**Tracked robot with a gripper arm and a camera**

**Who and why**
- A rental firm lends class sets to schools for programming lessons. Sets return on Friday and leave on Monday, so repairs must be quick.

**Driving**
- At least 0.3 m/s; climbs 30° ramps and 20 mm door sills.
- Without the arm, at most 350 mm long and 260 mm wide. At most 2.5 kg with battery.

**Handling and seeing**
- Picks up 100 g objects, up to 50 mm wide, from the floor 200 mm ahead of the vehicle.
- Sets them down 200 mm up, or tips them out.
- The camera turns through at least 150° and can see the pick.

**Hard use**
- A hand leaning on top: 100 N.
- Gripper caught on a chair leg: 15 N sideways at its tip.
- Pupils will block every arm and camera joint at once. The computer must keep running and nothing may be damaged.
- Dry, dusty classrooms, 5 to 35 °C.

**Must fit**
- Raspberry Pi 3 B: 85 x 56 mm, holes 58 x 49 mm.
- Our three-cell pack: 11.1 V, 2,200 mAh, 68 x 56 x 19 mm.
- Our 12.6 V charger, 5.5 x 2.1 mm plug; charging without opening the robot.
- Lesson add-ons on M3 screws; optional headlamps (13 mm holes) and infrared heads (19 mm holes).

**Running and repair**
- One 45-minute lesson per charge.
- Any failed drive changed in 20 minutes with hand tools. Wearing parts from the open market.

**Volume, cost and maker**
- 3,000 a year.
- Built cost 220 euros; special tooling 30,000 euros in all.
- Made by a sheet-metal shop with a small moulding room. It has no welder, and its brake needs flanges at least 8 mm deep.

## Design

**Reaching the floor past the tracks**

The hardest line in the brief is the pick 200 mm ahead of the vehicle, so I place the arm first. From shoulder to jaws I plan 93.5 mm of upper arm, 55.5 mm to the wrist's face and 110 mm of gripper: 259 mm.

The obvious seat is the upper deck. Its front edge lies 117 mm behind the front of the tracks, and the shoulder would stand 173 mm up. With the jaws 20 mm off the floor, the straight arm reaches √(259² − 153²) = 209 mm forward, only about 90 mm past the tracks. On a nose plate sloping at 45° the shoulder comes 111 mm up and level with the front of the tracks. The same arm then reaches about 240 mm ahead, or some 225 mm with the jaws open for a 50 mm object.

A turntable under the arm would add a servo and a large bearing. The tracks can already turn the robot on the spot, so they aim the arm. That serves the cost aim, but aiming is coarser and depends on the pupil's eye.

Four servos remain: shoulder, elbow, wrist roll for tipping things out, and gripper. With the arm level, the payload asks 0.98 N × 0.259 m = 0.25 N m of the shoulder. I estimate another 0.43 N m for the arm itself. The total of 0.68 N m is within a tenth of the 0.75 N m I allow a servo that stalls at 1.5, so the arm must be weighed before release. The elbow needs about 0.31 N m against 0.5.

A joint hung on a servo's horn alone would put 15 N × 0.259 m = 3.9 N m of sideways moment into one small shaft. I straddle shoulder and elbow with U-brackets, one leg on the horn and the other on a flanged bearing 55 mm away, so each side sees about 70 N. The wrist stays on its horn alone. That is shorter and cheaper, and a weak spot: a snag puts 15 N × 0.11 m = 1.65 N m into its shaft. If that bends in tests, it needs a second bearing.

The whole arm hangs on one bend of the shoulder's holder, 22 mm wide. In 3 mm sheet I estimate 110 MPa at its edge when the shoulder stalls. In 2 mm that becomes 110 × (3/2)² = 248 MPa, above the roughly 190 MPa at which 5052-H32 yields. The other holders are 2 mm.

**Jaws that stay parallel**

Fingers fixed straight to two meshing gears would be simplest. At 50 mm opening each jaw, 80 mm out, would lean 18°, and a block slips out unless friction exceeds tan 18° = 0.32. I add links as long as the 29 mm cranks, so the jaws stay parallel and open 55 mm. At half of stall torque each jaw presses 0.45 / (2 × 0.029) = 7.8 N, and 100 g needs a friction of only 0.98 / (2 × 7.8) = 0.06. Cranks and links run in reamed holes on brass sleeves, which their screws clamp. The servo is sent 3.5° past touch, because play and backlash take 1.2° of it.

**Tracks, motors and hull**

The idler stands 35 mm higher than the front wheel, so the track rises at about 51° and a 20 mm sill meets a slope. Three road wheels a side carry the robot. A roller in an upright slot takes up 10 mm of track, more than one 8.85 mm link, so a worn track can lose a link.

On a 30° ramp, 2.3 kg with payload pulls 11.3 N. Each sprocket, 24.1 mm in pitch radius, needs 11.3 / 2 × 0.0241 = 0.14 N m. A 25 mm, 34:1 gearmotor gives 0.34 N m at 1.5 A. At 200 rpm, 17 teeth × 8.85 mm gives 0.50 m/s. The motors are 55 mm long and lie end to end in a hull 142 mm wide; with 40 mm tracks the robot is 230 mm wide. The sprocket overhangs the motor's sleeve bearing by about 26 mm. The motor's life under that load is to be tested; if short, the shaft needs an outer bearing.

The hull is 2 mm 5052 aluminium, with side plates of 3 mm. Steel of 1 mm would weigh 1.46 times as much as the 2 mm sheet and have three eighths of its bending stiffness. Two side plates are tied by four cross plates with screwed end tabs, so nothing is welded. A bent 1.5 mm box spans the hull, holds the battery and carries the motors. The battery stands right of the middle, against the weight of arm and boards. Slots take M3 add-ons, and nose and belly have the lamp and infrared holes.

Large or bent sheet pieces are laser cut, which needs no dies, and so are the flat palm, cranks and fingers. Sprocket discs, links and finger pads are small, flat and numerous enough to stamp. Ten wheels a robot make 30,000 a year, which earns a mould. They are acetal, with a 626 bearing pressed in behind a bead. The camera mount is moulded in ABS because its pieces grip a micro servo and key two servo horns. Track, motors, servos, webcam, bearings and spacers are bought.

**Six blocked servos on one battery**

All six servos stalled draw 10.9 A. One 8 A converter would collapse, so gripper, wrist and pan (5.2 A) have one, and shoulder, elbow and tilt (5.7 A) another. A third feeds the computer. Track motors run from the battery through bridges limited to 2 A. The main switch cuts every drive, and a 15 A fuse covers a peak of about 12 A.

The arm's leads run outside in spiral wrap, with spare length looped by the plugs. Motor leads are tied to the cans so that a pull doesn't reach the tags. They rise through the middle of the deck, the battery's through its side opening.

**Putting it together and taking it apart**

Motors go into the box, then side plates and cross plates close round it. Sprockets, wheels and tracks follow, then the arm, battery, deck with camera, and boards. To change a motor, the track is unpinned and the sprocket and coupling come off. The two motor screws are then reached through a 26 mm window, and with the deck off the motor slides inward and lifts out, shifted toward the middle on its way so that its shaft passes the side plate's top flange. A battery change also means lifting the deck, which is slower than a hatch.

**Against the brief**

- Size: met, about 310 x 230 mm without the arm. Mass: met, 2.2 kg.
- Speed: met, 0.50 m/s. Ramp: torque suffices, grip is missed: 30° asks for a friction of 0.58, and acetal on smooth boards gives about 0.3. The links need rubber pads, which aren't in the model yet. Sill: shape suffices; track grip to be tested.
- Pick: met, 225 mm ahead at 50 mm width. Set-down: met, the jaws are 234 mm up with upper arm upright and forearm level. Tipping out: met, the wrist rolls 180°.
- Camera: met, 180° of pan. Tipped forward on its ball by hand, it looks 35° down; the pick lies 26° down. Turned more than 10° right, its tilt is limited to clear the boards.
- Hand, 100 N: met in the middle of the decks, to be tested at a rear corner and on the boards, missed on the arm and the camera. On the elbow, 28 mm ahead of the shoulder, it brings 2.8 N m to a servo that stalls at 1.5; on the camera, 8 mm off its tilt axis, 0.8 to one that stalls at 0.16. Both need a guard, which has yet to be drawn. The upper deck sees about 50 MPa across its slotted section, the front deck 87. With the hand in the middle, side plates of 2 mm would see 67 at the wheels. A hand on one rear corner loads a single wheel up to five times as hard, which would be above yield by the same sum: 67 × 5 = 335 MPa. The side plates are therefore 3 mm thick, which brings this to 335 × (2/3)² = 149 MPa and costs 0.11 kg. Thicker sheet takes a wider die, so the shop must try their top flange, which is only 10 mm deep at its waist. Two notches in it, which clear the screws under the boards, run 0.7 mm into the bend.
- Snag, 15 N: to be tested. Finger and wrist angles stay below 80 MPa. The finger links see about 98 MPa if their ends stay square, but near yield if play lets them tilt.
- Blocked joints: to be tested. The converters cover the currents, but the heating of servos and converters is open. A large servo takes 6 V × 2.5 A = 15 W, and its resettable fuse must trip before it burns; the trip times have to be worked out, also at 35 °C.
- Lesson: to be tested. 24.4 Wh over 45 minutes allows 33 W on average.
- Computer, pack, charger, M3 add-ons and infrared heads: met; the charging socket is in the tail. Headlamps: met on the right, missed on the left. There the arm's foot overhangs the 13 mm hole by 2 mm, so only a lamp that sits flush fits. The foot must move along the nose plate's slots toward the middle, by those 2 mm and the width of a lamp's rim; the camera's view past the arm and the folded gripper's clearance from the camera then have to be checked.
- 20-minute repair: to be tested. Open-market wearing parts: met for track, motors, servos and bearings; missed for the wheels, sprocket discs, finger pads and the gripper's cranks and links, which are our own. Will the buyer take these as spares from us? If not, bought ones have to be found that suit the track and the gripper.
- Maker's limits: no welds, met. Flanges are at least 9 mm deep, except at the notches in the side plates' top flange, which is to be tested on the wider die. The wrist angle's foot is nearly square: rounded to suit the horn, it would fall to about 4 mm at its ends and miss the brake's 8 mm. As the wrist rolls, its corners turn 18.5 − 11.5 = 7 mm ahead of the wrist servo's case.
- Cost and tooling: not costed; the parts, five moulds and the stamping dies must be priced before release. Laser-cut sheet, no turntable and bought drives serve them.

There are no brakes, so the arm can sink when switched off; how hard it lands on a hand is to be tested. There are no seals either, and dust will shorten the life of servos and motors; by how much is to be tested.

The model below still has the arm's foot over the lamp hole, and lacks the tracks' rubber pads and a guard for arm and camera. All this must be changed, and the spares settled with the buyer, before it is released.

design.py (build123d, millimetres) builds the pieces and their assembly, and ends with product, the parts list, where each made piece names the folder of its shop programs. Its other words: bodies: what moves as one, the first standing still; joins: how the copies of a body hold; joints: a tree, each at 0 in the pose drawn; loops: pins that close a linkage; couples: gears, screws, belts and cables; rolls: how it runs on the floor; cables: drawn only; order: each copy with the way it comes from, and how far; show: about six seconds of the product at work; along: threaded on before the wire is fixed; yearly: how many are made in a year; spec: the ratings, loads, sizes and flows of such a product; drives: what moves each axis; tools: tool points with their payload. Part 1 of 3:

FILE: design.py
"""TH tank: a tracked robot with a four-servo arm and a pan-tilt camera. It faces -y; +x is its left side."""

import functools
import math
from collections import defaultdict

from build123d import *


# Sheet
T = 2  # plates and brackets, unless a piece has a thickness of its own; the inside bend radius is one thickness
BEND = 2 * T  # outside bend radius
M25_HOLE, M3_HOLE, M4_HOLE, M6_HOLE = 2.7, 3.3, 4.4, 6.3
PIVOT_HOLE = 3.1  # centres an M3 screw
SLOT = 3.4

# Chassis; pairs are (y, z)
SIDE_T = 3  # side plates: a hand on a rear corner brings 149 MPa at one wheel, where 2 mm would see 335
SIDE_BEND = 2 * SIDE_T
HULL = 71  # outer face of a side plate
INSIDE = HULL - SIDE_T
AXLE_Z = 24.5
FRONT_WHEEL, MID_WHEEL, REAR_WHEEL = (-94, AXLE_Z), (-1, AXLE_Z), (88, AXLE_Z)
IDLER, SPROCKET = (-123, 60), (123, 59)
ROLLER_Y, ROLLER_SLOT = 15, (71, 98)  # the roller takes up 10 mm of track, which is more than a link
BOSS_R = 9
DECK_Z = 123  # top of the upper deck
DECK_Y = (-30, 128)
DECK_SCREW_X, DECK_SCREW_Y = 61, (-15, 116)
FLANGE, FLANGE_EAR = 15, 26  # width of the top flange at a screw, and the length of that part
FLANGE_WAIST = 10  # still to be tried on the wider die that 3 mm sheet takes
TAB, TAB_HOLE = 12, 7  # depth of a cross plate's end tabs, and of their screws
CROSS_PLATES = {  # middle of the top face, slope, and the screws' places along it
    "Front deck": ((-66, 93), 0, (-8, 23)),
    "Nose plate": ((-111, 76), 45, (-6, 6)),
    "Belly plate": ((-80, 51), 0, (-10, 10)),
    "Tail plate": ((157, 66), -80, (-6, 6)),
}
GRILLE = 7  # pitch of the three slots in nose and tail
LAMP_X, JACK_D = 53.5, 8  # their round holes; one in the tail takes the M8 x 1 charging socket
MOTOR_WINDOW = 26  # in a side plate, round the motor's shaft and screws
TONGUE_SLOT, TONGUE_SLOT_Z, TONGUE_SLOT_W = (68, 100), 33, 4  # takes a tongue of the battery box

# Battery box: it spans the hull, holds the battery behind its front wall, and carries a motor on each end wall
BOX_AT, BOX_T, BOX_FRONT = (64, 32), 1.5, 36  # its front lower edge, its sheet, and the height of its front wall
BOX_FLOOR, BOX_END = 40, (77, 53)  # length of the floor; length and height of an end wall
BOX_SCREWS = [(77, 80), (136, 45)]
MOTOR_FACE = INSIDE - BOX_T

# Running gear
TRACK_X, TRACK_W = 95, 40
LINKS, PITCH = 76, 8.85
KNUCKLE_R, TREAD, TRACK_PIN = 1.9, 2.55, 1.2
WHEEL_D, WHEEL_W = 40, 10
BEARING_D, BEARING_W, AXLE_D = 19, 6, 6  # ball bearing 626
WHEEL_EDGE = 0.6
BEARING_PRESS, BEAD, BEAD_L = 0.2, 0.3, 1  # a bearing is pressed in, and snaps behind a bead
SHORT_SPACER = 7
LONG_SPACER = TRACK_X + WHEEL_W / 2 - BEAD_L - BEARING_W - SHORT_SPACER - HULL
TEETH, SPROCKET_D = 17, 50
PITCH_R = PITCH / 2 / math.sin(math.pi / TEETH)
PILLAR, PILLAR_R = 17, 13  # length of the sprocket's pillars, and the radius that they stand on
COUPLING_D, COUPLING_L, COUPLING_FLAT, FLAT_L = 9, 32, 3.7, 21
SHAFT_D, SHAFT_FLAT, SHAFT_END = 4, 1.5, 14.5  # 25 mm gearmotor: D shaft, 3.5 across the flat
COUPLING_BORE, SET_SCREW_Z = 10, 4.5
END_SCREW, END_THREAD, END_DRILL = 5, 8, 11
MOTOR_D, MOTOR_L, MOTOR_BOSS, MOTOR_HOLES = 25, 52, 7, 17

# Standard servo, 40 x 20: z is the shaft, from the underside of the ears; x runs along the case
SERVO_X, SERVO_W, SERVO_Z = (-10, 30), 20, (-27, 10)
LOW_SERVO_Z = (-18, SERVO_Z[1])  # the gripper's is the low-profile kind, with the same ears and spline
SERVO_MID = sum(SERVO_X) / 2
EAR_T, EAR_HOLES = 2.5, [(SERVO_MID + a * 24.5, b * 5) for a in (-1, 1) for b in (-1, 1)]
DOME_D, SPLINE_D, SPLINE_TEETH, SPLINE_TOP = 13, 5.9, 25, 15
HORN_TOP, HORN_T, HORN_R, HORN_SEAT = 18.5, 2.5, 7, 16.2

# Arm
ARM_X = 20  # the foot sits left of the middle, clear of the camera's view
FORK_L, FORK_W, FORK_B = 50, 58, 25  # U-bracket: axis to back, width over the legs, breadth
PIVOT_D, PIVOT_W, PIVOT_FLANGE = 8, 4, 0.9  # flanged bearing F693
STANDOFF_D, STANDOFF = 4.2, 1  # a self-clinching M3 standoff stands this far out of a holder, against the inner ring
PIVOT_SEAT, LEAD_IN = PIVOT_D - 0.01, 0.3
SERVO_AT = FORK_W / 2 - T - HORN_TOP  # from the middle of a fork to the ears of its servo
WALL_Z = -FORK_W / 2 - SERVO_AT - PIVOT_FLANGE + PIVOT_W + STANDOFF  # outer face of a holder's back wall
HOLDER_X, HOLDER_FLOOR, END_WALL = (-18, 38), -12.6, 43.5  # a holder's length, the inner face of its base, and the outer face of its end wall
HOLDER_BASE = HOLDER_FLOOR - T
SHOULDER_T, NECK_Z, RELIEF = 3, (-30, -8), 1.5  # the whole arm hangs on the bend of the end wall, which bears 110 MPa at its edge when the shoulder stalls
BASE_HOLES_Z = (-23, -11)
UPPER_ARM = END_WALL + FORK_L
UPPER_LEAN, FOREARM_DIP = 17.5, 3.5
WRIST_AT = 37  # from the elbow to the ears of the wrist servo
BASE_HOLES_X = [z + shift for shift in (SERVO_AT + SERVO_MID, WRIST_AT) for z in BASE_HOLES_Z]  # where two holders cross

# Gripper: x forward from the gears, y away from the servo, z out of the middle of the palm
PALM_AT = 30.5  # from the wrist's horn to the gears
MODULE, GEAR_TEETH, SECTOR, SECTOR_AT, BACKLASH = 1.5, 19, 7, 132, 0.2
GEAR_Y = MODULE * GEAR_TEETH / 2
CRANK, CRANK_ANGLE, CRANK_SHUT, JAW_OPENING = 29, 45, 2.5, 55
SQUEEZE = 3.5  # the servo is sent this far past the touch of the jaws; play and backlash take 1.2 degrees of it
LINK_PIVOT = (21, 4.5)
KNEE = (LINK_PIVOT[0], LINK_PIVOT[1] - GEAR_Y)  # a finger's second pivot, from its first
JAW_FACE = -GEAR_Y - CRANK * math.sin(math.radians(CRANK_SHUT))
PAD_W, PAD_L, PAD_T = 8, 12, 1.5
TIP = (50.5, JAW_FACE + PAD_W / 2)
CRANK_OPEN = math.degrees(math.asin(JAW_OPENING / 2 / CRANK + math.sin(math.radians(CRANK_SHUT))))
FINGER_T, FINGER_W, FINGER_NECK = 3, 7.6, 4.8  # thickness, and width behind and ahead of the kink
SERVO_SPACER, WASHER_T = 8, 0.5
SLEEVE_FLANGE = 1  # sets a finger off from its crank and its outer link
LINK_GAP = FINGER_T + SLEEVE_FLANGE  # between the two links of a pair
PLAY, LINK_PLAY = 0.2, 0.5  # end play of one plate on its sleeve, and of a pair of links with their spacer
PIVOT_BORE, SLEEVE_D, SLEEVE_BORE = 4, 3.95, 3.05  # cranks and links are reamed, and run on brass sleeves that their screws clamp tight
DOME_SEAT = DOME_D + 0.1  # the palm locates the servo by its dome, which sets the mesh
GRIP_SERVO_Z = -T / 2 - SERVO_SPACER - EAR_T
CRANK_Z = GRIP_SERVO_Z + HORN_TOP
ANGLE_T, ANGLE_SCREW = 1.5, (6, 5)  # wrist angle: thickness, and its screws along and across the tab

# Micro servo, 23 x 12, drawn like the standard one
MICRO_X, MICRO_W, MICRO_Z = (-6, 16.5), 12, (-15.8, 6.2)
MICRO_EAR_T, MICRO_HOLES = 2.4, (-8.6, 19.1)
MICRO_DOME, MICRO_TOP, MICRO_SPLINE, MICRO_TEETH = 10.2, 13.4, 4.8, 21
MICRO_HORN_TOP, MICRO_HORN_T, CROSS_R, ARM_R = 14.6, 1.5, 6.5, 12

# Camera mount, from the tip of the pan servo's spline
PAN = (-45, 12)
FOOT_SIZE, FOOT_T, FOOT_HOLES, FOOT_SEAT, FOOT_RING = (32, 36), 2.5, (10, 13), 4, 22
TILT = (31, 36.5)
CHEEK_X, CHEEK_T, CHEEK_R = 14, 2.5, 5
TUB_Y, TUB_Z, TUB_SCREWS, TUB_SCREW_Z, TUB_SEAT = (-14, 24.5), (9, 20.8), (-9.8, 20.3), 17, 7  # two screws draw the halves together
TUB_SLOPE = math.tan(math.radians(3))  # of its rim and its underside, where the halves of the mould shut
TRUNNION_D, LUG_HOLE, LUG_T = 4.5, 4.8, 2.5
LUG_X = -CHEEK_X - CHEEK_T - 0.5
TILT_SERVO_X = 2.3
CRADLE_Z, CRADLE_T, CRADLE_Y, POST_L, PILOT = 6.2, 2, (-30, 11), 5, 1.8
CLIP_SCREWS = [(-8, -26), (8, -26)]
WEBCAM, WEBCAM_PITCH = (-8, 55), 8
BALL, BALL_D, BALL_LIP, STEM_D = (-3, -31.5), 8, 1.4, 4.5  # the head's friction ball joint, from the middle of the head
BALL_SWING = 32  # each way from upright
TUB_RIBS = (0, 11)
CLIP_HINGE = 16

# Boards: x along the board to the rear, y to the robot's right, from the near front corner
BOARD_CORNER, BOARD_T = (66.5, 3.5), 1.6
COMPUTER, DRIVER = (85, 56), (65, 56)
BOARD_HOLES = [(x, y) for x in (3.5, 61.5) for y in (3.5, 52.5)]  # Raspberry Pi HAT, 58 x 49
LOWER_PILLAR, UPPER_PILLAR, PILLAR_THREAD, PILLAR_STUD = 13, 17, 7, 8
PIN, PIN_PITCH, HEADER_BASE = 0.64, 2.54, 2.5
GPIO_AT, SENSOR_AT, SENSOR_ROWS = (32.5, 52.5), (4.5, 28), 11
SERVO_PORTS = [(17 + k * PIN_PITCH, 7) for k in range(8)]
MOTOR_PORTS = [(42.5, 6), (51.3, 6)]
BRIDGES = [(x - 0.6, 15) for x, _ in MOTOR_PORTS]
BRIDGE, BRIDGE_LEG = (4.9, 3.9, 1.6), 1.27  # HSOP-8
TERMINAL_AT, SWITCH_AT, CHARGE_PORT = (56.2, 16), (57.5, 43), (48.8, 25.2)
TERMINAL_X, TERMINAL_PLUG = (-2, 10), 10  # the pluggable terminal, from its pins, and how far its plug stands out
XH, PH = (7.4, 5.75, 7), (5.9, 4.5, 6)  # JST sockets, two ways
USB_Y = (29, 47)
GRIP = 0.01  # a plug is this much wider than its socket, on each side
BATTERY, BATTERY_R, BATTERY_X = (68, 56, 19), 9, -26  # it stands on edge, off the middle, against the weight of arm and boards
STRAP_W, STRAP_T = 12, 1.5  # a strap goes over it and through the floor of its box
TAPE, TAPE_T = (50, 20), 3.5  # a hook-and-loop pad on the front wall keeps it from sliding
BATTERY_BACK = BOX_T + TAPE_T + BATTERY[2]
JACK_L = 13
WRAP_D, WRAP_T, WRAP_PITCH = 11.5, 0.9, 15
WRAP_GAP, WRAP_OPEN = 6, (3, 5.5)  # between these turns the band is pulled open to let leads out
WRAPS = {  # the line of each length of spiral wrap
    "Arm wrap": [(40, -139, 207), (40, -137.5, 175), (40, -136, 147)],
    "Deck wrap": [(40, -126, 134), (54, -90, 140.5), (62, -70, 145), (68.5, -42, 149.5), (73.5, 0, 153.5), (73.5, 40, 156)],
}

UP = (Align.CENTER, Align.CENTER, Align.MIN)
DOWN = (Align.CENTER, Align.CENTER, Align.MAX)


# ---------------------------------------------------------------- sketch and feature helpers

def polar(radius, angle):
    return radius * math.cos(math.radians(angle)), radius * math.sin(math.radians(angle))


def outline(*corners):
    """A face through corners (x, y), or (x, y, radius) where they are rounded."""
    face = Face(Wire.make_polygon([c[:2] for c in corners]))
    for x, y, radius in (c for c in corners if len(c) == 3):
        face = face.fillet_2d(radius, [face.vertices().sort_by_distance((x, y, 0))[0]])
    return face if face.normal_at().Z > 0 else -face


def symmetric(*half):
    """An outline from its corners on the +x side."""
    return outline(*half, *[(-c[0], *c[1:]) for c in reversed(half) if c[0]])


def holes(points, d):
    with Locations(*points):
        Circle(d / 2, mode=Mode.SUBTRACT)


def slot(start, end, width=SLOT):
    """A slot by its overall ends."""
    way = Vector(end) - Vector(start)
    with Locations((Vector(start) + Vector(end)) / 2):
        SlotOverall(way.length, width, rotation=math.degrees(math.atan2(way.Y, way.X)), mode=Mode.SUBTRACT)


def slot_pair(x0, x1, y):
    for side in (-1, 1):
        slot((side * x0, y), (side * x1, y))


def bend(start, end, out, up, t=T):
    """A right-angle bend on the edge start-end of a plate's outer face: it leaves along out and turns toward up."""
    start, out, up = Vector(start), Vector(out), Vector(up)
    centre, slant = start + up * 2 * t, (out - up).normalized()
    rim = Wire([Edge.make_three_point_arc(start, centre + slant * 2 * t, centre + out * 2 * t),
                Edge.make_line(centre + out * 2 * t, centre + out * t),
                Edge.make_three_point_arc(centre + out * t, centre + slant * t, centre - up * t),
                Edge.make_line(centre - up * t, start)])
    return Solid.extrude(Face(rim), Vector(end) - start)


def block(x, y, z, mode=Mode.ADD):
    """A box by its spans."""
    with Locations((min(x), min(y), min(z))):
        Box(abs(x[1] - x[0]), abs(y[1] - y[0]), abs(z[1] - z[0]), align=Align.MIN, mode=mode)


def rod(d, z, points=((0, 0),), mode=Mode.ADD):
    """Upright cylinders by their span."""
    with Locations(*[(x, y, min(z)) for x, y in points]):
        Cylinder(d / 2, abs(z[1] - z[0]), align=UP, mode=mode)


def bore(d, z, points=((0, 0),)):
    rod(d, z, points, Mode.SUBTRACT)


def spline(d, teeth):
    return outline(*[polar(d / 2 - 0.3 * (k % 2), 180 * k / teeth) for k in range(2 * teeth)])


def along_x(x):
    """The plane across X at x; its sketch axes are y and z."""
    return Plane.YZ.offset(x)


# ---------------------------------------------------------------- chassis

def plate_frame(name):
    (y, z), slope, _ = CROSS_PLATES[name]
    return Location((0, y, z), (slope, 0, 0))


def tab_screws(name):
    """Where a cross plate's screws pass through the side plates."""
    spots = [(plate_frame(name) * Pos(0, s, -TAB_HOLE)).position for s in CROSS_PLATES[name][2]]
    return [(p.Y, p.Z) for p in spots]


def make_right_side_plate():
    """x and y are the robot's y and z; the outer face lies on z = 0."""
    top = DECK_Z - T
    front, rear = DECK_Y[0] + 2, DECK_Y[1] + 2
    with BuildPart() as plate:
        with BuildSketch():
            add(outline((-119, 67), (-95, 92.5, 3), (-45, 92.5, 3), (-14, 113, 4), (front, 114), (front, top - SIDE_BEND), (rear, top - SIDE_BEND),
                        (rear + 5, 113, 3), (rear + 5, 106, 4), (101, 105, 2), (101, 100, 2), (161, 82, 5), (162, 49, 5), (93, 17.5),
                        (81, 19.5), (50, 28, 10), (26, 28, 10), (6, 21), (-8, 21), (-30, 28, 10), (-62, 28, 10), (-87, 20),
                        (-100.5, 18.5), (-129.5, 54)))
            with Locations(IDLER, FRONT_WHEEL, MID_WHEEL, REAR_WHEEL):
                Circle(BOSS_R)
            holes([IDLER, FRONT_WHEEL, MID_WHEEL, REAR_WHEEL], M6_HOLE)
            slot((ROLLER_Y, ROLLER_SLOT[0] - M6_HOLE / 2), (ROLLER_Y, ROLLER_SLOT[1] + M6_HOLE / 2), M6_HOLE)  # tensions the track
            with Locations((sum(TONGUE_SLOT) / 2, TONGUE_SLOT_Z)):
                RectangleRounded(TONGUE_SLOT[1] - TONGUE_SLOT[0], TONGUE_SLOT_W, 1, mode=Mode.SUBTRACT)
            for y0, y1 in ((-55, 7), (24, 72)):
                add(outline((y0, 72, 4), (y0 + 5.5, 53.5, 4), (y1 + 5.5, 53.5, 4), (y1, 72, 4)), mode=Mode.SUBTRACT)
            add(outline((-23, 98, 1), (2, 98.5, 2), (23.8, 109, 1.5), (-6.9, 109, 2)), mode=Mode.SUBTRACT)
            holes([SPROCKET], MOTOR_WINDOW)
            holes([p for name in CROSS_PLATES for p in tab_screws(name)] + BOX_SCREWS + [(rear - 1, 110.5)], M3_HOLE)
        extrude(amount=SIDE_T)
        add(bend((front, top - SIDE_BEND, 0), (rear, top - SIDE_BEND, 0), (0, 1, 0), (0, 0, 1), SIDE_T))
        with BuildSketch(Plane.XZ.offset(-top)):
            add(outline((front, SIDE_BEND), (rear, SIDE_BEND), (rear, FLANGE, 1), (rear - FLANGE_EAR, FLANGE, 1), (rear - FLANGE_EAR, FLANGE_WAIST, 1),
                        (front + FLANGE_EAR, FLANGE_WAIST, 1), (front + FLANGE_EAR, FLANGE, 1), (front, FLANGE, 1)))
            holes([(y, HULL - DECK_SCREW_X) for y in DECK_SCREW_Y], M3_HOLE)
        extrude(amount=SIDE_T)
        with BuildSketch(Plane.XZ.offset(-top)):  # notches clear the pillars' screws, and run a little into the bend
            with Locations(*[(BOARD_CORNER[1] + x, HULL - BOARD_CORNER[0] + y + 0.6) for x, y in BOARD_HOLES[::2]]):
                Circle(3.3)
        extrude(amount=SIDE_BEND, mode=Mode.SUBTRACT)
    return plate.part


def make_left_side_plate():
    with BuildPart() as plate:
        add(mirror(make_right_side_plate(), Plane.XY, mode=Mode.PRIVATE))
    return plate.part


def make_upper_deck():
    with BuildPart() as deck:
        with BuildSketch():
            add(symmetric((HULL, DECK_Y[0], 2), (HULL, DECK_Y[1], 2)))
            holes([(side * DECK_SCREW_X, y) for side in (-1, 1) for y in DECK_SCREW_Y], M3_HOLE)
            for x, y0, y1 in ((-63, -4, 43.5), (-63, 52, 105), (63, -4, 43.5), (63, 52, 105), (-49, 6, 29), (-35, -10, 43.5), (-35, 58.5, 94),
                              (-20.5, 59, 75.5), (-14.5, 59, 75.5), (1, 8, 21), (8, -7.5, 14), (14, 2.5, 21), (8, 62, 88), (14, 62, 81.5),
                              (29.5, 59, 75.5), (35.5, 59, 75.5), (57.5, 59, 75.5)):
                slot((x, y0), (x, y1))
            for x0, x1, y in ((-47, 47, 103), (-47, 47, 54.5), (-28, -6.5, 5.5)):
                slot((x0, y), (x1, y))
            slot_pair(4.5, 49.5, -19)
            with BuildSketch(mode=Mode.SUBTRACT) as ways:  # cable openings
                with Locations((0, 37.5)):
                    Rectangle(35, 21)
                with Locations((48, 20)):
                    Rectangle(14.5, 38)
                chamfer(ways.vertices(), 4)
        extrude(amount=T)
    return deck.part


def cross_plate(name, top, tabs):
    """A plate between the side plates, its top face on z = 0, with a tab bent down at each end over the span tabs."""
    with BuildPart() as plate:
        extrude(top, amount=T, dir=(0, 0, -1))
        for side in (-1, 1):
            edge = side * (INSIDE - BEND)
            add(bend((edge, tabs[0], 0), (edge, tabs[1], 0), (side, 0, 0), (0, 0, -1)))
            with BuildSketch(along_x(side * (INSIDE - T / 2))):
                add(outline((tabs[0], -BEND), (tabs[1], -BEND), (tabs[1], -TAB, 2), (tabs[0], -TAB, 2)))
                holes([(s, -TAB_HOLE) for s in CROSS_PLATES[name][2]], M3_HOLE)
            extrude(amount=T / 2, both=True)
    return plate.part


def grille(lamp_d):
    slot((-44.5, 0), (44.5, 0))
    for s in (-GRILLE, GRILLE):
        slot((-41, s), (41, s))
    holes([(-LAMP_X, 0), (LAMP_X, 0)], lamp_d)


def make_front_deck():
    edge, tabs = INSIDE - BEND, (-22, 30)
    with BuildSketch() as top:
        add(symmetric((edge - 5, -32), (edge - 1, -27), (edge - 1, tabs[0]), (edge, tabs[0]), (edge, tabs[1])))
        for y in (-14, 14):
            slot_pair(8, 54, y)
        slot_pair(25, 58, -26.5)
        slot((-19, -26.5), (19, -26.5))
    return cross_plate("Front deck", top.sketch, tabs)


def make_nose_plate():
    edge, tabs = INSIDE - BEND, (-14, 15)
    with BuildSketch() as top:
        add(symmetric((0, -22, 5), (48, tabs[0]), (edge, tabs[0]), (edge, tabs[1]), (44, tabs[1]), (41, 18)))
        grille(13)  # the round holes take optional headlamps
    return cross_plate("Nose plate", top.sketch, tabs)


def make_belly_plate():
    edge, tabs = INSIDE - BEND, (-25, 25)
    with BuildSketch() as top:
        add(symmetric((edge - 4, -30), (edge - 1, -27), (edge - 1, tabs[0]), (edge, tabs[0]), (edge, tabs[1]), (edge - 1, tabs[1]), (edge - 1, 27), (edge - 4, 30)))
        for y in (-20, 20):
            slot_pair(5, 54, y)
        holes([(-49, 0), (49, 0)], 19)  # for optional infrared heads
    return cross_plate("Belly plate", top.sketch, tabs)


def make_tail_plate():
    edge, tabs = INSIDE - BEND, (-14, 14)
    with BuildSketch() as top:
        add(symmetric((edge, tabs[0]), (edge, tabs[1])))
        grille(JACK_D + 0.2)
    return cross_plate("Tail plate", top.sketch, tabs)


def make_battery_box():
    """The front wall's outer face lies on y = 0 and the floor's underside on z = 0; floor and end walls are bent back from the front wall."""
    t, root, (long, high) = BOX_T, 2 * BOX_T, BOX_END
    edge, sill = INSIDE - root, 2 * root
    floor = edge - root
    tongue = (TONGUE_SLOT[0] + 1 - BOX_AT[0], TONGUE_SLOT[1] - 1 - BOX_AT[0])
    motor = Vector(SPROCKET) - Vector(BOX_AT)
    with BuildPart() as box:
        with BuildSketch(Plane.XZ):
            add(symmetric((floor, root), (floor, sill, t), (edge, sill), (edge, BOX_FRONT)))
        extrude(amount=-t)
        add(bend((-floor, 0, root), (floor, 0, root), (0, 0, -1), (0, 1, 0), t))
        with BuildSketch():
            add(symmetric((floor, root), (floor, tongue[0], 1), (HULL, tongue[0], 1), (HULL, tongue[1], 1), (floor, tongue[1], 1), (floor, BOX_FLOOR, 2)))
            with Locations((BATTERY_X, BATTERY_BACK + SLOT / 2)):  # for the strap
                SlotCenterToCenter(STRAP_W + 1, SLOT, mode=Mode.SUBTRACT)
        extrude(amount=t)
        for side in (-1, 1):
            add(bend((side * edge, 0, sill), (side * edge, 0, BOX_FRONT), (side, 0, 0), (0, 1, 0), t))
            with BuildSketch(along_x(side * (INSIDE - t / 2))):
                add(outline((root, sill), (long, sill, 5), (long, motor.Y + 16, 6), (motor.X - 16, high, 10), (2 * root, high, 5), (2 * root, BOX_FRONT, t), (root, BOX_FRONT)))
                holes([motor], MOTOR_BOSS + 0.3)  # boss and screws of a 25 mm gearmotor
                holes([motor + Vector(p) for p in MOTOR_SCREWS], M3_HOLE)
                holes([Vector(p) - Vector(BOX_AT) for p in BOX_SCREWS], M3_HOLE + 0.3)
            extrude(amount=t / 2, both=True)
    return box.part


# ---------------------------------------------------------------- running gear

PILLARS = [polar(PILLAR_R, a) for a in (0, 120, 240)]


def sprocket_disc(hole):
    """One tooth and one pillar lie on +x."""
    root = PITCH_R - KNUCKLE_R - 0.1
    with BuildPart() as disc:
        with BuildSketch():
            Circle(root)
            with PolarLocations(0, TEETH):
                add(outline((root - 1, -2.3), (SPROCKET_D / 2 + 0.2, -0.6, 0.6), (SPROCKET_D / 2 + 0.2, 0.6, 0.6), (root - 1, 2.3)))
            with BuildSketch(mode=Mode.PRIVATE) as window:
                Circle(18.5)
                with Locations((-9.5, 0)):
                    Rectangle(40, 40, align=(Align.MIN, Align.CENTER), mode=Mode.SUBTRACT)
                fillet(window.vertices(), 2)
            with PolarLocations(0, 3):
                add(window.sketch, mode=Mode.SUBTRACT)
            holes(PILLARS, M3_HOLE)
            holes([(18.5, 0)], 2)  # lines up the teeth of a pair
            add(hole, mode=Mode.SUBTRACT)
        extrude(amount=T)
    return disc.part


def d_section(d, flat):
    with BuildSketch() as section:
        Circle(d / 2)
        with Locations((flat, 0)):
            Rectangle(d, d, align=(Align.MIN, Align.CENTER), mode=Mode.SUBTRACT)
    return section.sketch


def make_inner_sprocket_disc():
    return sprocket_disc(d_section(COUPLING_D + 0.15, COUPLING_FLAT + 0.08))


def make_outer_sprocket_disc():
    return sprocket_disc(Face(Wire.make_circle((END_SCREW + 0.3) / 2)))


def make_coupling():
    with BuildPart() as coupling:
        rod(COUPLING_D, (0, COUPLING_L))
        chamfer(coupling.edges().filter_by(GeomType.CIRCLE), 0.4)
        bore(SHAFT_D, (0, COUPLING_BORE))  # 4 mm motor shaft
        bore(END_SCREW, (COUPLING_L - END_THREAD, COUPLING_L))
        bore(END_SCREW - 0.8, (COUPLING_L - END_DRILL, COUPLING_L))
        bore(SHAFT_D - 0.2, (0, COUPLING_BORE + 1))
        block((COUPLING_FLAT, COUPLING_D), (-COUPLING_D, COUPLING_D), (COUPLING_L - FLAT_L, COUPLING_L), Mode.SUBTRACT)
        with BuildSketch(along_x(0)):
            with Locations((0, SET_SCREW_Z)):
                Circle(1.5)  # tapped M3
        extrude(amount=COUPLING_D, mode=Mode.SUBTRACT)
    return coupling.part


def make_wheel():
    """The outer face lies on z = 0; the bearing is pressed in from there."""
    rim, seat, wall = WHEEL_D / 2, (BEARING_D - BEARING_PRESS) / 2, 2.6
    bead, floor = BEARING_D / 2 - BEAD, -BEAD_L - BEARING_W
    with BuildPart() as wheel:
        with BuildSketch(Plane.XZ):
            add(outline((seat + 0.2, 0), (rim, 0, WHEEL_EDGE), (rim - 0.15, -WHEEL_W), (7.6, -WHEEL_W), (7.5, floor), (seat, floor),
                        (seat, -BEAD_L - 0.2), (bead, 0.1 - BEAD_L), (bead, 0.3 - BEAD_L)))
        revolve(axis=Axis.Z)
        with BuildSketch(Plane.XY.offset(-WHEEL_W)) as pockets:  # cored from behind for even walls
            Circle(rim - wall)
            Circle(seat + wall - 0.4, mode=Mode.SUBTRACT)
            with PolarLocations(0, 3):
                Rectangle(WHEEL_D, 1.5, mode=Mode.SUBTRACT)
            fillet(pockets.vertices(), 1)
        extrude(pockets.sketch, amount=WHEEL_W - wall, taper=1, mode=Mode.SUBTRACT)
        fillet(wheel.edges().filter_by_position(Axis.Z, -wall - 0.01, -wall + 0.01), 0.6)
    return wheel.part


def spacer(d, hole, length):
    with BuildPart() as sleeve:
        rod(d, (0, length))
        bore(hole, (0, length))
    return sleeve.part


def make_long_spacer():
    return spacer(11, AXLE_D + 0.2, LONG_SPACER)


def make_short_spacer():
    return spacer(10, AXLE_D + 0.2, SHORT_SPACER)  # bears on the inner ring only


def make_inner_ring():
    return spacer(10.2, AXLE_D, BEARING_W)


def make_outer_ring():
    with BuildPart() as ring:
        rod(BEARING_D, (0, BEARING_W))
        chamfer(ring.edges().filter_by(GeomType.CIRCLE), 0.3)
        bore(10.8, (0, BEARING_W))
        for z in ((0, 0.3), (BEARING_W - 0.3, BEARING_W)):  # shields
            bore(16, z)
    return ring.part


def track_pins(roller_z):
    """The pins of a taut track, from the back of the sprocket over the roller; the last would fall on the first if it closed."""
    ride = math.hypot(WHEEL_D / 2 + KNUCKLE_R - 0.4, PITCH / 2)
    wheels = [(complex(*SPROCKET), PITCH_R), *[(complex(*c), ride) for c in ((ROLLER_Y, roller_z), IDLER, FRONT_WHEEL, REAR_WHEEL)]]
    leave = [math.atan2((b - a).imag, (b - a).real) - math.acos((ra - rb) / abs(b - a)) for (a, ra), (b, rb) in zip(wheels, wheels[1:] + wheels[:1])]
    line, angle = [], 0
    for (centre, radius), end in list(zip(wheels, leave)) * 2:
        turn = (end - angle) % math.tau
        line += [centre + complex(*polar(radius, math.degrees(angle + turn * k / 60))) for k in range(61)]
        angle = end
    pins = [line[0]]
    for a, b in zip(line, line[1:]):
        while abs(b - pins[-1]) >= PITCH and len(pins) <= LINKS:
            way = (b - a) / abs(b - a)
            foot = (pins[-1] - a) / way
            pins.append(a + way * (foot.real + math.sqrt(PITCH ** 2 - foot.imag ** 2)))
    return pins


def roller_height():
    """The top roller is raised in its slot until the track is taut."""
    low, high = ROLLER_SLOT[0] + 12, ROLLER_SLOT[1] - 3
    for _ in range(24):
        middle = (low + high) / 2
        low, high = (middle, high) if track_pins(middle)[-1].imag > SPROCKET[1] else (low, middle)
    return middle


ROLLER = (ROLLER_Y, roller_height())
FREE_WHEELS = {"idler": IDLER, "front wheel": FRONT_WHEEL, "middle wheel": MID_WHEEL, "rear wheel": REAR_WHEEL, "roller": ROLLER}


def track_link():
    """x across the track, y along it, z toward the wheels."""
    half, reach, edge = PITCH / 2, PITCH / 2 - KNUCKLE_R - 0.15, TRACK_W / 2
    knuckles = {1: ((2.7, 7), (16.2, edge)), -1: ((0, 2.5), (7.2, 16))}
    with BuildPart() as link:
        block((0, edge), (-reach, reach), (-1.3, KNUCKLE_R - 0.4))
        for end, spans in knuckles.items():
            for x0, x1 in spans:
                block((x0, x1), (0, end * half), (-1.3, KNUCKLE_R - 0.4))
                with BuildSketch(along_x(x0)):
                    with Locations((end * half, 0)):
                        Circle(KNUCKLE_R)
                extrude(amount=x1 - x0)
        block((0, edge), (reach - 1, reach), (-TREAD, 0))  # grouser
        for x in (1.9, 5.6, 12.4, 16):
            block((x - 0.5, x + 0.5), (-reach, reach), (-TREAD, 0))
        block((PILLAR / 2 - 0.6, PILLAR / 2 + T + 0.6), (KNUCKLE_R - half, half), (-TREAD, KNUCKLE_R), Mode.SUBTRACT)  # takes a tooth
        with BuildSketch(along_x(WHEEL_W / 2 + 0.6)):  # guide horn
            add(outline((-2.2, 1), (2.2, 1), (1.7, 7.5, 1.4), (-1.7, 7.5, 1.4)))
        extrude(amount=1.9)
        with BuildSketch(along_x(0)):
            with Locations((half, 0), (-half, 0)):
                Circle(TRACK_PIN / 2)
        extrude(amount=edge, mode=Mode.SUBTRACT)
        mirror(about=Plane.YZ)
    return link.part


def make_track():
    """A closed chain of moulded links on steel pins, as it is sold."""
    link, pin = track_link().solid(), Solid.make_cylinder(TRACK_PIN / 2, TRACK_W, along_x(-TRACK_W / 2))
    pins = track_pins(ROLLER[1])
    places = [Location((0, (a + b).real / 2, (a + b).imag / 2), (math.degrees(math.atan2((b - a).imag, (b - a).real)), 0, 0)) for a, b in zip(pins, pins[1:])]
    return Compound([place * link for place in places] + [place * Pos(0, PITCH / 2, 0) * pin for place in places])


MOTOR_SCREWS = [(-MOTOR_HOLES / 2, 0), (MOTOR_HOLES / 2, 0)]
MOTOR_TAGS = [(-9, 0), (9, 0)]
CAN_R, TIE_AT, MOTOR_WIRE = MOTOR_D / 2 - 0.3, -42, 1.5  # a tie takes the pull of the leads off the tags


def make_gearmotor():
    """The mounting face lies on z = 0."""
    with BuildPart() as motor:
        with BuildSketch(Plane.XZ):
            r = MOTOR_D / 2
            add(outline((0, 2.5), (MOTOR_BOSS / 2, 2.5), (MOTOR_BOSS / 2, 0), (r, 0, 0.4), (r, -21), (r - 0.8, -21), (r - 0.8, -21.6), (CAN_R, -21.6),
                        (CAN_R, -MOTOR_L, 1), (3.2, -MOTOR_L), (3.2, -MOTOR_L - 2), (0, -MOTOR_L - 2)))
        revolve(axis=Axis.Z)
        bore(SHAFT_D + 0.06, (-6, 3))
        bore(7.2, (-7.6, -5.9))
        bore(3, (-5.5, 0), MOTOR_SCREWS)
        for x, _ in MOTOR_TAGS:
            block((x - 0.3, x + 0.3), (-1, 1), (-MOTOR_L - 3, -MOTOR_L))
    return motor.part


def make_motor_tie():
    """Round the can, and over the two leads on +y."""
    with BuildPart() as tie:
        for more, mode in ((1, Mode.ADD), (0, Mode.SUBTRACT)):
            top = CAN_R + MOTOR_WIRE + more
            with BuildSketch():
                Circle(CAN_R + more)
                add(symmetric(polar(CAN_R + more, 52), (MOTOR_WIRE + 0.3 * more, top)))
            extrude(amount=1.25, both=True, mode=mode)
        block((CAN_R + 0.5, CAN_R + 4), (-2.2, 2.2), (-2.2, 2.2))  # its lock
    return tie.part


def make_motor_shaft():
    with BuildPart() as shaft:
        rod(SHAFT_D - 0.01, (-6, SHAFT_END))
        rod(7, (-7.5, -6))
        block((SHAFT_FLAT, SHAFT_D), (-SHAFT_D, SHAFT_D), (SHAFT_END - 8, SHAFT_END), Mode.SUBTRACT)
    return shaft.part


def hex_pillar(flats, length, thread, depth, stud=0):
    """Tapped at its foot; tapped at its top too, unless it has a stud there."""
    with BuildPart() as pillar:
        with BuildSketch():
            RegularPolygon(flats / 2, 6, major_radius=False)
        extrude(amount=length)
        bore(thread, (0, depth))
        if stud:
            rod(thread, (length, length + stud))
        else:
            bore(thread, (length - depth, length))
    return pillar.part


# ---------------------------------------------------------------- servos

def make_servo(height=SERVO_Z):
    (x0, x1), (z0, z1), half = SERVO_X, height, SERVO_W / 2
    with BuildPart() as case:
        block(SERVO_X, (-half, half), height)
        fillet(case.edges().filter_by(Axis.Z), 1.2)
        with BuildSketch(Plane.XZ):
            add(outline((x1 - 3, z1), (x1, z1 - 3), (x1, z1)))
        extrude(amount=half, both=True, mode=Mode.SUBTRACT)
        for z in (z0 + 4, -2.5):  # seams of the three-part case
            with BuildSketch(Plane.XY.offset(z)):
                with Locations((SERVO_MID, 0)):
                    Rectangle(x1 - x0 + 1, SERVO_W + 1)
                    RectangleRounded(x1 - x0 - 0.5, SERVO_W - 0.5, 1, mode=Mode.SUBTRACT)
            extrude(amount=0.3, mode=Mode.SUBTRACT)
        with BuildSketch():
            with Locations((SERVO_MID, 0)):
                RectangleRounded(54, 18.5, 1.5)
            holes(EAR_HOLES, M4_HOLE)
        extrude(amount=EAR_T)
        block((x0 - 6, x1 + 6), (-0.6, 0.6), (EAR_T, EAR_T + 1.5))  # ear ribs
        rod(18, (z1, z1 + 0.4))
        rod(DOME_D, (z1, z1 + 1.5))
        block((11, 25), (-7.5, 7.5), (z1 - 0.3, z1), Mode.SUBTRACT)  # label recess
        corners = [(x, y) for x in (x0 + 2.6, x1 - 2.6) for y in (2.6 - half, half - 2.6)]
        bore(3.8, (z0, z0 + 1.6), corners)
        rod(3.2, (z0 + 0.3, z0 + 1.6), corners)  # case screws
        block((x0 - 2, x0), (-3, 3), (z0 + 1, z0 + 4))  # grommet
        bore(SPLINE_D + 0.16, (4, z1 + 2))
        bore(10.2, (1.9, 5.1))
    return case.part


def make_servo_output():
    with BuildPart() as shaft:
        rod(10, (2, 5))
        rod(SPLINE_D + 0.1, (5, 11.7))
        extrude(Pos(0, 0, 11.7) * spline(SPLINE_D, SPLINE_TEETH), amount=SPLINE_TOP - 11.7)
        bore(3, (SPLINE_TOP - 6, SPLINE_TOP))
    return shaft.part


HORN_HOLES = [polar(HORN_R, a) for a in range(0, 360, 90)]


def make_horn():
    with BuildPart() as horn:
        rod(20, (HORN_TOP - HORN_T, HORN_TOP))
        chamfer(horn.edges().group_by(Axis.Z)[-1], 0.5)  # leads it into the fork
        rod(9, (12, HORN_TOP))
        extrude(Pos(0, 0, 12) * spline(SPLINE_D, SPLINE_TEETH), amount=SPLINE_TOP - 12, mode=Mode.SUBTRACT)
        bore(3.2, (12, HORN_TOP))
        bore(6.2, (HORN_SEAT, HORN_TOP))
        bore(2.5, (12, HORN_TOP), HORN_HOLES)  # tapped M2.5
    return horn.part


def make_micro_servo():
    (x0, x1), (z0, z1), half = MICRO_X, MICRO_Z, MICRO_W / 2
    with BuildPart() as case:
        block(MICRO_X, (-half, half), MICRO_Z)
        fillet(case.edges().filter_by(Axis.Z), 0.6)
        for z in (z0 + 3.5, -2):  # seams of the three-part case
            with BuildSketch(Plane.XY.offset(z)):
                with Locations(((x0 + x1) / 2, 0)):
                    Rectangle(x1 - x0 + 1, MICRO_W + 1)
                    RectangleRounded(x1 - x0 - 0.4, MICRO_W - 0.4, 0.4, mode=Mode.SUBTRACT)
            extrude(amount=0.25, mode=Mode.SUBTRACT)
        corners = [(x, y) for x in (x0 + 1.7, x1 - 1.7) for y in (1.7 - half, half - 1.7)]
        bore(2.6, (z0, z0 + 1), corners)
        rod(2.1, (z0 + 0.2, z0 + 1), corners)  # case screws
        block((x0 - 4.7, x1 + 4.7), (-half, half), (0, MICRO_EAR_T))
        bore(2.3, (0, MICRO_EAR_T), [(x, 0) for x in MICRO_HOLES])
        for ends in ((x0 - 5, MICRO_HOLES[0]), (MICRO_HOLES[1], x1 + 5)):  # the ears are slit
            block(ends, (-0.55, 0.55), (0, MICRO_EAR_T), Mode.SUBTRACT)
        rod(11.6, (z1, MICRO_DOME))
        rod(5.4, (z1, MICRO_DOME), [(6.2, 0)])
        bore(MICRO_SPLINE + 0.16, (5, MICRO_DOME))
        bore(8.2, (3.9, 6.1))
    return case.part


def make_micro_output():
    with BuildPart() as shaft:
        rod(8, (4, 6))
        rod(MICRO_SPLINE + 0.1, (6, MICRO_DOME + 0.2))
        extrude(Pos(0, 0, MICRO_DOME + 0.2) * spline(MICRO_SPLINE, MICRO_TEETH), amount=MICRO_TOP - MICRO_DOME - 0.2)
        bore(2, (MICRO_TOP - 4, MICRO_TOP))
    return shaft.part


def cross_shape(more=0.0):
    with BuildSketch() as shape:
        Circle(3.5 + more)
        for turn in (0, 90):
            SlotOverall(17.4 + 2 * more, 4 + 2 * more, rotation=turn)
    return shape.sketch


def arm_shape(more=0.0):
    with BuildSketch() as shape:
        Circle(3.5 + more)
        with Locations((ARM_R + 1.5, 0)):
            Circle(2.2 + more)
        add(outline((0.3, -3.45 - more), (ARM_R + 1.7, -2.15 - more), (ARM_R + 1.7, 2.15 + more), (0.3, 3.45 + more)))
    return shape.sketch


def micro_horn(shape, pilots, pilot_d, spare=()):
    """It is sold with 1 mm holes; the pilots are drilled out for its screws."""
    with BuildPart() as horn:
        extrude(Pos(0, 0, MICRO_HORN_TOP - MICRO_HORN_T) * shape, amount=MICRO_HORN_T)
        rod(6.8, (MICRO_DOME + 0.5, MICRO_HORN_TOP))
        extrude(Pos(0, 0, MICRO_DOME) * spline(MICRO_SPLINE, MICRO_TEETH), amount=MICRO_TOP - MICRO_DOME, mode=Mode.SUBTRACT)
        bore(2.2, (MICRO_DOME, MICRO_HORN_TOP))
        bore(pilot_d, (MICRO_DOME, MICRO_HORN_TOP), pilots)
        if spare:
            bore(1, (MICRO_DOME, MICRO_HORN_TOP), spare)
    return horn.part


def make_cross_horn():
    return micro_horn(cross_shape(), [polar(CROSS_R, a) for a in range(0, 360, 90)], 1.8)


def make_arm_horn():
    return micro_horn(arm_shape(), [(ARM_R, 0)], 1.8, [(ARM_R - step, 0) for step in (3, 5, 7)])


# ---------------------------------------------------------------- arm

FORK_SCREWS = HORN_HOLES  # the back repeats the horn's circle


def make_fork():
    """The U-bracket: its back lies on z = 0, its axis runs along x."""
    edge, half = FORK_W / 2 - BEND, FORK_B / 2
    with BuildPart() as fork:
        with BuildSketch():
            Rectangle(2 * edge, FORK_B)
            holes([(0, 0)], 6)
            holes(FORK_SCREWS, M3_HOLE)
        extrude(amount=T)
        for side in (-1, 1):
            add(bend((side * edge, -half, 0), (side * edge, half, 0), (side, 0, 0), (0, 0, 1)))
            with BuildSketch(along_x(side * (FORK_W - T) / 2)):
                add(symmetric((half, BEND), (half, FORK_L)))
                with Locations((0, FORK_L)):
                    Circle(half)
                holes([(0, FORK_L)], PIVOT_SEAT)  # seat of an F693 bearing
                holes([(x, FORK_L + y) for x, y in HORN_HOLES] + [(0, FORK_L - 17), (0, FORK_L - 34)], M25_HOLE)
            extrude(amount=T / 2, both=True)
        seats = fork.edges().filter_by(GeomType.CIRCLE).filter_by(lambda edge: abs(edge.radius - PIVOT_SEAT / 2) < 1e-3).group_by(Axis.X)
        chamfer(seats[0] + seats[-1], LEAD_IN)
    return fork.part


def holder(t, end_wall):
    """In its servo's frame: a base beside the case, two tabs under the ears, and a back wall behind the case."""
    (x0, x1), base = HOLDER_X, HOLDER_FLOOR - t
    root, back, front, end = base + 2 * t, WALL_Z + 2 * t, -2 * t, END_WALL - 2 * t
    tabs = ((x0, SERVO_X[0] - 0.4), (SERVO_X[1] + 0.4, x1))
    wall, rise, r = (SERVO_X[0] - 1, SERVO_X[1] + 1), SERVO_W / 2, RELIEF - 0.1
    if end_wall:
        nook = (front - 0.2 - NECK_Z[1]) / 2 - 0.05
        far_end = [(x1, front - 0.2), (end - 1, front - 0.2, nook), (end - 1, NECK_Z[1], nook), (end, NECK_Z[1]), (end, NECK_Z[0]),
                   (end - 2, NECK_Z[0], 1), (end - 2, back + RELIEF, 2), (wall[1], back + RELIEF, r)]
    else:
        far_end = [(x1, back + 5), (wall[1] + 2, back + RELIEF), (wall[1], back + RELIEF)]
    with BuildPart() as bracket:
        with BuildSketch(Plane.XZ.offset(-base)):
            add(outline((x0, front), (tabs[0][1], front), (tabs[0][1], front - RELIEF, r), (tabs[1][0], front - RELIEF, r), (tabs[1][0], front), (x1, front),
                        *far_end, (wall[1], back), (wall[0], back), (wall[0], back + RELIEF), (wall[0] - 2, back + RELIEF), (x0, back + 5)))
            if not end_wall:
                holes([(x, z) for x in BASE_HOLES_X for z in BASE_HOLES_Z], M3_HOLE)
        extrude(amount=-t)
        for a, b in tabs:
            add(bend((a, base, front), (b, base, front), (0, 0, 1), (0, 1, 0), t))
            with BuildSketch():
                add(outline((a, root), (b, root), (b, rise, 1.5), (a, rise, 1.5)))
                holes(EAR_HOLES, M4_HOLE - 0.2)
                holes([(x0 - 1.5, 0), (x1 + 1.5, 0)], 5)  # room for a screw's tip
            extrude(amount=-t)
        add(bend((wall[0], base, back), (wall[1], base, back), (0, 0, -1), (0, 1, 0), t))
        with BuildSketch(Plane.XY.offset(WALL_Z)):
            add(outline((wall[0], root), (wall[1], root), (wall[1], rise + 0.5, 3), (wall[0], rise + 0.5, 3)))
            holes([(0, 0)], STANDOFF_D)
            holes([(SERVO_MID, 0), (2 * SERVO_MID, 0)], M3_HOLE)
        extrude(amount=t)
        if end_wall:
            add(bend((end, base, NECK_Z[0]), (end, base, NECK_Z[1]), (1, 0, 0), (0, 1, 0), t))
            with BuildSketch(along_x(END_WALL)):
                add(outline((root, NECK_Z[0]), (rise, NECK_Z[0], 3), (rise, 4, 3), (root + 5, 4, 3), (root + 1.5, NECK_Z[1], 1.5), (root, NECK_Z[1])))
                holes([(0, z - SERVO_AT) for z in (-HORN_R, HORN_R)], M3_HOLE)
            extrude(amount=-t)
    return bracket.part


def make_shoulder_holder():
    return holder(SHOULDER_T, True)


def make_servo_holder():
    return holder(T, False)


def make_pivot_inner_ring():
    return spacer(5, 3, PIVOT_W)


def make_pivot_outer_ring():
    with BuildPart() as ring:
        rod(PIVOT_D, (0, PIVOT_W))
        rod(9.5, (0, PIVOT_FLANGE))
        bore(5.2, (0, PIVOT_W))
        for z in ((0, 0.3), (PIVOT_W - 0.3, PIVOT_W)):  # shields
            bore(6.8, z)
    return ring.part


# ---------------------------------------------------------------- gripper

GRIP_EARS = [(y, -GEAR_Y - x) for x, y in EAR_HOLES]
PALM_SCREWS = [(ANGLE_SCREW[0] - PALM_AT, side * ANGLE_SCREW[1]) for side in (-1, 1)]
LINK_PIVOTS = [(LINK_PIVOT[0], side * LINK_PIVOT[1]) for side in (1, -1)]


def make_wrist_angle():
    """Its foot lies on the horn at z = 0, its tab on the palm, which lies across x."""
    t, face = ANGLE_T, T / 2
    root, half = face + 2 * t, 9.2
    with BuildPart() as angle:
        with BuildSketch():
            add(outline((root, -half), (11, -half, 1), (11, half, 1), (root, half)))  # deep enough for the brake along the whole bend
            holes([(HORN_R, 0)], M25_HOLE)
        extrude(amount=t)
        add(bend((root, -half, 0), (root, half, 0), (-1, 0, 0), (0, 0, 1), t))
        with BuildSketch(along_x(face)):
            add(symmetric((half, 2 * t), (half, 10.5, 1.5)))
            holes([(side * ANGLE_SCREW[1], ANGLE_SCREW[0]) for side in (-1, 1)], M3_HOLE)
        extrude(amount=t)
    return angle.part


def make_palm():
    root, end, nose = 0.5 - PALM_AT, GRIP_EARS[-1][1] - 3.7, LINK_PIVOT[0] + 5
    with BuildPart() as palm:
        with BuildSketch():
            add(outline((root, 10.5, 2), (-16, 10.5, 4), (-6, 21, 6), (7, 21, 6), (16, 9.5, 4), (nose, 9.5, 3), (nose, -9.5, 3), (15, -9.5, 3),
                        (9.5, -22, 4), (9.5, end, 3), (-9.5, end, 3), (-9.5, -22, 4), (-16, -10.5, 4), (root, -10.5, 2)))
            holes([(0, -GEAR_Y)], DOME_SEAT)
            add(outline((-4.2, -GEAR_Y - 10, 1), (4.2, -GEAR_Y - 10, 1), (4.2, end + 8, 1), (-4.2, end + 8, 1)), mode=Mode.SUBTRACT)
            holes(GRIP_EARS + PALM_SCREWS, M3_HOLE)
            holes(LINK_PIVOTS + [(0, GEAR_Y)], PIVOT_HOLE)
        extrude(amount=T)
        seat = palm.edges().filter_by(GeomType.CIRCLE).filter_by(lambda edge: abs(edge.radius - DOME_SEAT / 2) < 1e-3)
        chamfer(seat.group_by(Axis.Z)[0], LEAD_IN)
    return palm.part


def gear_tooth():
    """An involute tooth on +x, 20 degrees pressure angle."""
    base, tip, root = GEAR_Y * math.cos(math.radians(20)), GEAR_Y + MODULE, GEAR_Y - 1.25 * MODULE
    involute = lambda r: math.degrees(math.sqrt((r / base) ** 2 - 1) - math.acos(base / r))
    half = lambda r: 90 / GEAR_TEETH - math.degrees(BACKLASH / 4 / GEAR_Y) + involute(GEAR_Y) - involute(r)
    edges = []
    for side in (-1, 1):
        flank = [polar(r, side * half(r)) for r in (base, GEAR_Y, tip)]
        edges += [Edge.make_three_point_arc(*flank), Edge.make_line(polar(root - 0.5, side * half(base)), flank[0])]
    edges += [Edge.make_line(polar(r, -a), polar(r, a)) for r, a in ((tip, half(tip)), (root - 0.5, half(base)))]
    face = Face(Wire(edges))
    return face if face.normal_at().Z > 0 else -face


def crank(angles, centre_hole):
    """The lever lies on +x; teeth stand at the given angles."""
    with BuildPart() as lever:
        with BuildSketch():
            Circle(GEAR_Y - 1.25 * MODULE)
            with Locations((CRANK / 2, 0)):
                SlotCenterToCenter(CRANK, 2 * PIVOT_BORE)
            for angle in angles:
                add(gear_tooth(), rotation=angle)
            holes([(0, 0)], centre_hole)
            holes([(CRANK, 0)], PIVOT_BORE)
            holes([(HORN_R, 0), (-HORN_R, 0)], M25_HOLE)
        extrude(amount=T)
    return lever.part


TOOTH_ANGLE = 360 / GEAR_TEETH
DRIVE_TEETH = [SECTOR_AT + (k - (SECTOR - 1) / 2) * TOOTH_ANGLE for k in range(SECTOR)]
IDLE_TEETH = [-SECTOR_AT + (k - SECTOR / 2) * TOOTH_ANGLE for k in range(SECTOR + 1)]


def make_drive_crank():
    return crank(DRIVE_TEETH, 6.5)


def make_idle_crank():
    return crank(IDLE_TEETH, PIVOT_BORE)


def make_finger_link():
    with BuildPart() as link:
        with BuildSketch():
            add(outline((0, -2.5), (CRANK, -2.5), (CRANK, 2.5), (0, 2.5)))
            with Locations((0, 0), (CRANK, 0)):
                Circle(PIVOT_BORE)
            holes([(0, 0), (CRANK, 0)], PIVOT_BORE)
        extrude(amount=T)
    return link.part

def claw(x, y):
    """The corners of a finger's tip about its screw: round outside, flat on the jaw's side, with a sloping heel."""
    long, wide = PAD_L / 2, PAD_W / 2
    return [(x + long, y + wide, 7), (x + long, y - wide, 0.8), (x + 3 - long, y - wide, 1), (x - long, y + wide - FINGER_NECK, 1)]


def make_finger():
    """The crank's pin is the origin; the jaw faces -y. It slants in to the link's pin, kinks there, and runs on as a slim neck."""
    (kx, ky), (tx, ty) = KNEE, TIP
    nx, ny = polar(FINGER_W / 2, math.degrees(math.atan2(ky, kx)) + 90)
    with BuildPart() as finger:
        with BuildSketch():
            add(outline((nx, ny), (kx + nx, ky + ny, 15), (tx - 2, ty + PAD_W / 2), *claw(tx, ty), (kx + FINGER_W - 2, ky + ny - FINGER_NECK, 6),
                        (kx + nx, ky - ny), (kx - nx, ky - ny), (-nx, -ny)))
            with Locations((0, 0), KNEE):
                Circle(FINGER_W / 2)
            holes([(0, 0), TIP], 3)  # tapped M3
            holes([KNEE], PIVOT_HOLE)
        extrude(amount=FINGER_T)
    return finger.part


def make_finger_pad():
    with BuildPart() as pad:
        with BuildSketch():
            add(outline(*claw(0, 0), (-PAD_L / 2, PAD_W / 2, 3.5)))
            holes([(0, 0)], PIVOT_HOLE)
        extrude(amount=PAD_T)
    return pad.part


def make_flanged_sleeve():
    with BuildPart() as sleeve:
        rod(7, (0, SLEEVE_FLANGE))
        rod(SLEEVE_D, (0, SLEEVE_FLANGE + T + PLAY))
        bore(SLEEVE_BORE, (0, SLEEVE_FLANGE + T + PLAY))
    return sleeve.part


# ---------------------------------------------------------------- camera mount

FOOT_SCREWS = [(a * FOOT_HOLES[0], b * FOOT_HOLES[1]) for a in (1, -1) for b in (-1, 1)]
CROSS_SCREWS = [(-CROSS_R, 0), (CROSS_R, 0)]


def foot_hollow():
    with BuildPart() as hollow:
        with BuildSketch():
            Circle(FOOT_RING / 2 - 1.2)
            holes(CROSS_SCREWS, 3.8)  # leaves bosses for the horn's screws
        extrude(amount=FOOT_SEAT - 2, taper=3)
    return hollow.part


def make_camera_foot():
    with BuildPart() as foot:
        with BuildSketch():
            RectangleRounded(*FOOT_SIZE, 3)
        extrude(amount=FOOT_T, taper=2)
        with BuildSketch(Plane.XY.offset(FOOT_T)):
            Circle(FOOT_RING / 2 + 0.2)
        extrude(amount=FOOT_SEAT + 1.3 - FOOT_T, taper=1)
        with BuildSketch(Plane.XY.offset(FOOT_SEAT + 1.3)) as ring:
            Circle(FOOT_RING / 2 + 0.1)
            Circle(FOOT_RING / 2 - 1.6, mode=Mode.SUBTRACT)
            Rectangle(7, FOOT_RING + 2, mode=Mode.SUBTRACT)
        extrude(ring.sketch, amount=5.5, taper=1)
        extrude(Pos(0, 0, FOOT_SEAT) * cross_shape(0.1), amount=2, mode=Mode.SUBTRACT)  # keys the cross horn
        add(foot_hollow(), mode=Mode.SUBTRACT)
        bore(5, (0, FOOT_SEAT))
        bore(1.3, (0, FOOT_SEAT), CROSS_SCREWS)
        bore(3.2, (0, FOOT_T), FOOT_SCREWS)
    return foot.part


def tub_rooms():
    """What the core forms in a pan half: the servo's seat, the slots for its ears, and the trough above them."""
    (y0, y1), half = MICRO_X, MICRO_W / 2 - 0.04  # the halves squeeze the case
    with BuildPart() as trough:
        with BuildSketch(along_x(0)):
            add(outline((TUB_Y[0] + 2, 10), (TUB_Y[1] - 2, 10), (TUB_Y[1] - 2, 30), (TUB_Y[0] + 2, 30)))
        extrude(amount=CHEEK_X, taper=1)
        with BuildSketch(Plane.XZ):
            add(outline((0, 15), (8.3, 15.2), (CHEEK_X, 19.8), (CHEEK_X, 30), (0, 30)))
        extrude(amount=40, both=True, mode=Mode.INTERSECT)
        with BuildSketch(along_x(0)) as bosses:
            with Locations(*[(y, TUB_SCREW_Z) for y in TUB_SCREWS]):
                Circle(3.15)
        extrude(bosses.sketch, amount=CHEEK_X, taper=-1, mode=Mode.SUBTRACT)
    with BuildPart() as rooms:
        add(trough.part)
        with BuildSketch(along_x(0)):
            add(outline((y0 - 0.12, 0), (y1 + 0.12, 0), (y1 + 0.12, 30), (y0 - 0.12, 30)))
            add(outline(*[(y, z) for y, z in ((y0 - 5, MICRO_TOP - MICRO_EAR_T - 0.07), (y1 + 5, MICRO_TOP - MICRO_EAR_T - 0.07), (y1 + 5, MICRO_TOP + 0.07), (y0 - 5, MICRO_TOP + 0.07))]))
        extrude(amount=half, taper=0.6)
    return rooms.part


def pan_half(screw_hole, taper):
    """Half of the tub that grips the pan servo, with one cheek of the tilt joint, on the +x side."""
    (y0, y1), (z0, z1), outer = TUB_Y, TUB_Z, CHEEK_X + CHEEK_T
    shoulder = z1 + CHEEK_X * TUB_SLOPE
    with BuildPart() as half:
        with BuildSketch(along_x(0)):
            add(outline((y0, z0, 2), (y1, z0, 2), (y1, 30), (y0, 30)))
        extrude(amount=outer, taper=1)
        with BuildSketch(Plane.XZ):
            add(outline((0, z0), (9.5, z0 + 9.5 * TUB_SLOPE), (9.5, 13.5), (outer, 19.2), (outer, shoulder), (CHEEK_X, shoulder), (0, z1)))
        extrude(amount=40, both=True, mode=Mode.INTERSECT)
        with BuildPart(mode=Mode.PRIVATE) as ribs:  # under the overhang
            with BuildSketch(along_x(9)):
                with Locations(*[(y, 14) for y in TUB_RIBS]):
                    Rectangle(1.5, 10)
            extrude(amount=6.5, taper=1)
            with BuildSketch(Plane.XZ):
                add(outline((9, 10.2), (15.4, 17.6), (15.4, 19), (9, 19)))
            extrude(amount=40, both=True, mode=Mode.INTERSECT)
        add(ribs.part)
        add(tub_rooms(), mode=Mode.SUBTRACT)
        with BuildSketch(along_x(CHEEK_X)):
            top = TILT[1] + CHEEK_R
            add(outline((y0 + 0.4, shoulder), (y1 - 0.4, shoulder), (y1 - 0.4, top - 2 * CHEEK_R, 1.2), (TILT[0], top - 2 * CHEEK_R), (TILT[0], top), (14.5, top, 4)))
            with Locations(TILT):
                Circle(CHEEK_R)
        extrude(amount=CHEEK_T)
        with BuildSketch(along_x(0)):
            with Locations(*[(y, TUB_SCREW_Z) for y in TUB_SCREWS]):
                Circle(screw_hole / 2)
        extrude(amount=TUB_SEAT, taper=-taper, mode=Mode.SUBTRACT)
        with BuildSketch(along_x(TUB_SEAT)) as seats:
            with Locations(*[(y, TUB_SCREW_Z) for y in TUB_SCREWS]):
                Circle(2.2)
        extrude(seats.sketch, amount=outer - TUB_SEAT, taper=-1, mode=Mode.SUBTRACT)
    return half.part


def make_left_pan_half():
    seat = Plane((TILT_SERVO_X + MICRO_HORN_TOP - MICRO_HORN_T, *TILT), x_dir=(0, -1, 0), z_dir=(1, 0, 0))
    with BuildPart() as half:
        add(pan_half(2.3, 1))
        with BuildSketch(along_x(CHEEK_X)):  # boss for the horn's screw
            with Locations((TILT[0] - ARM_R, TILT[1])):
                Circle(2)
        extrude(amount=-CHEEK_T, taper=1)
        extrude(seat * arm_shape(0.1), amount=CHEEK_T, mode=Mode.SUBTRACT)  # keys the arm horn
        with BuildSketch(seat):
            Circle(3.5)
            with Locations((ARM_R, 0)):
                Circle(0.65)
        extrude(amount=-2 * CHEEK_T, mode=Mode.SUBTRACT)
    return half.part


def make_right_pan_half():
    with BuildPart() as half:
        add(mirror(pan_half(PILOT, 0), Plane.YZ, mode=Mode.PRIVATE))
        with BuildSketch(along_x(-CHEEK_X - CHEEK_T)):
            with Locations(TILT):
                Circle(TRUNNION_D / 2)
                Circle(1, mode=Mode.SUBTRACT)
        extrude(amount=-3.2)  # the tilt pivot
    return half.part
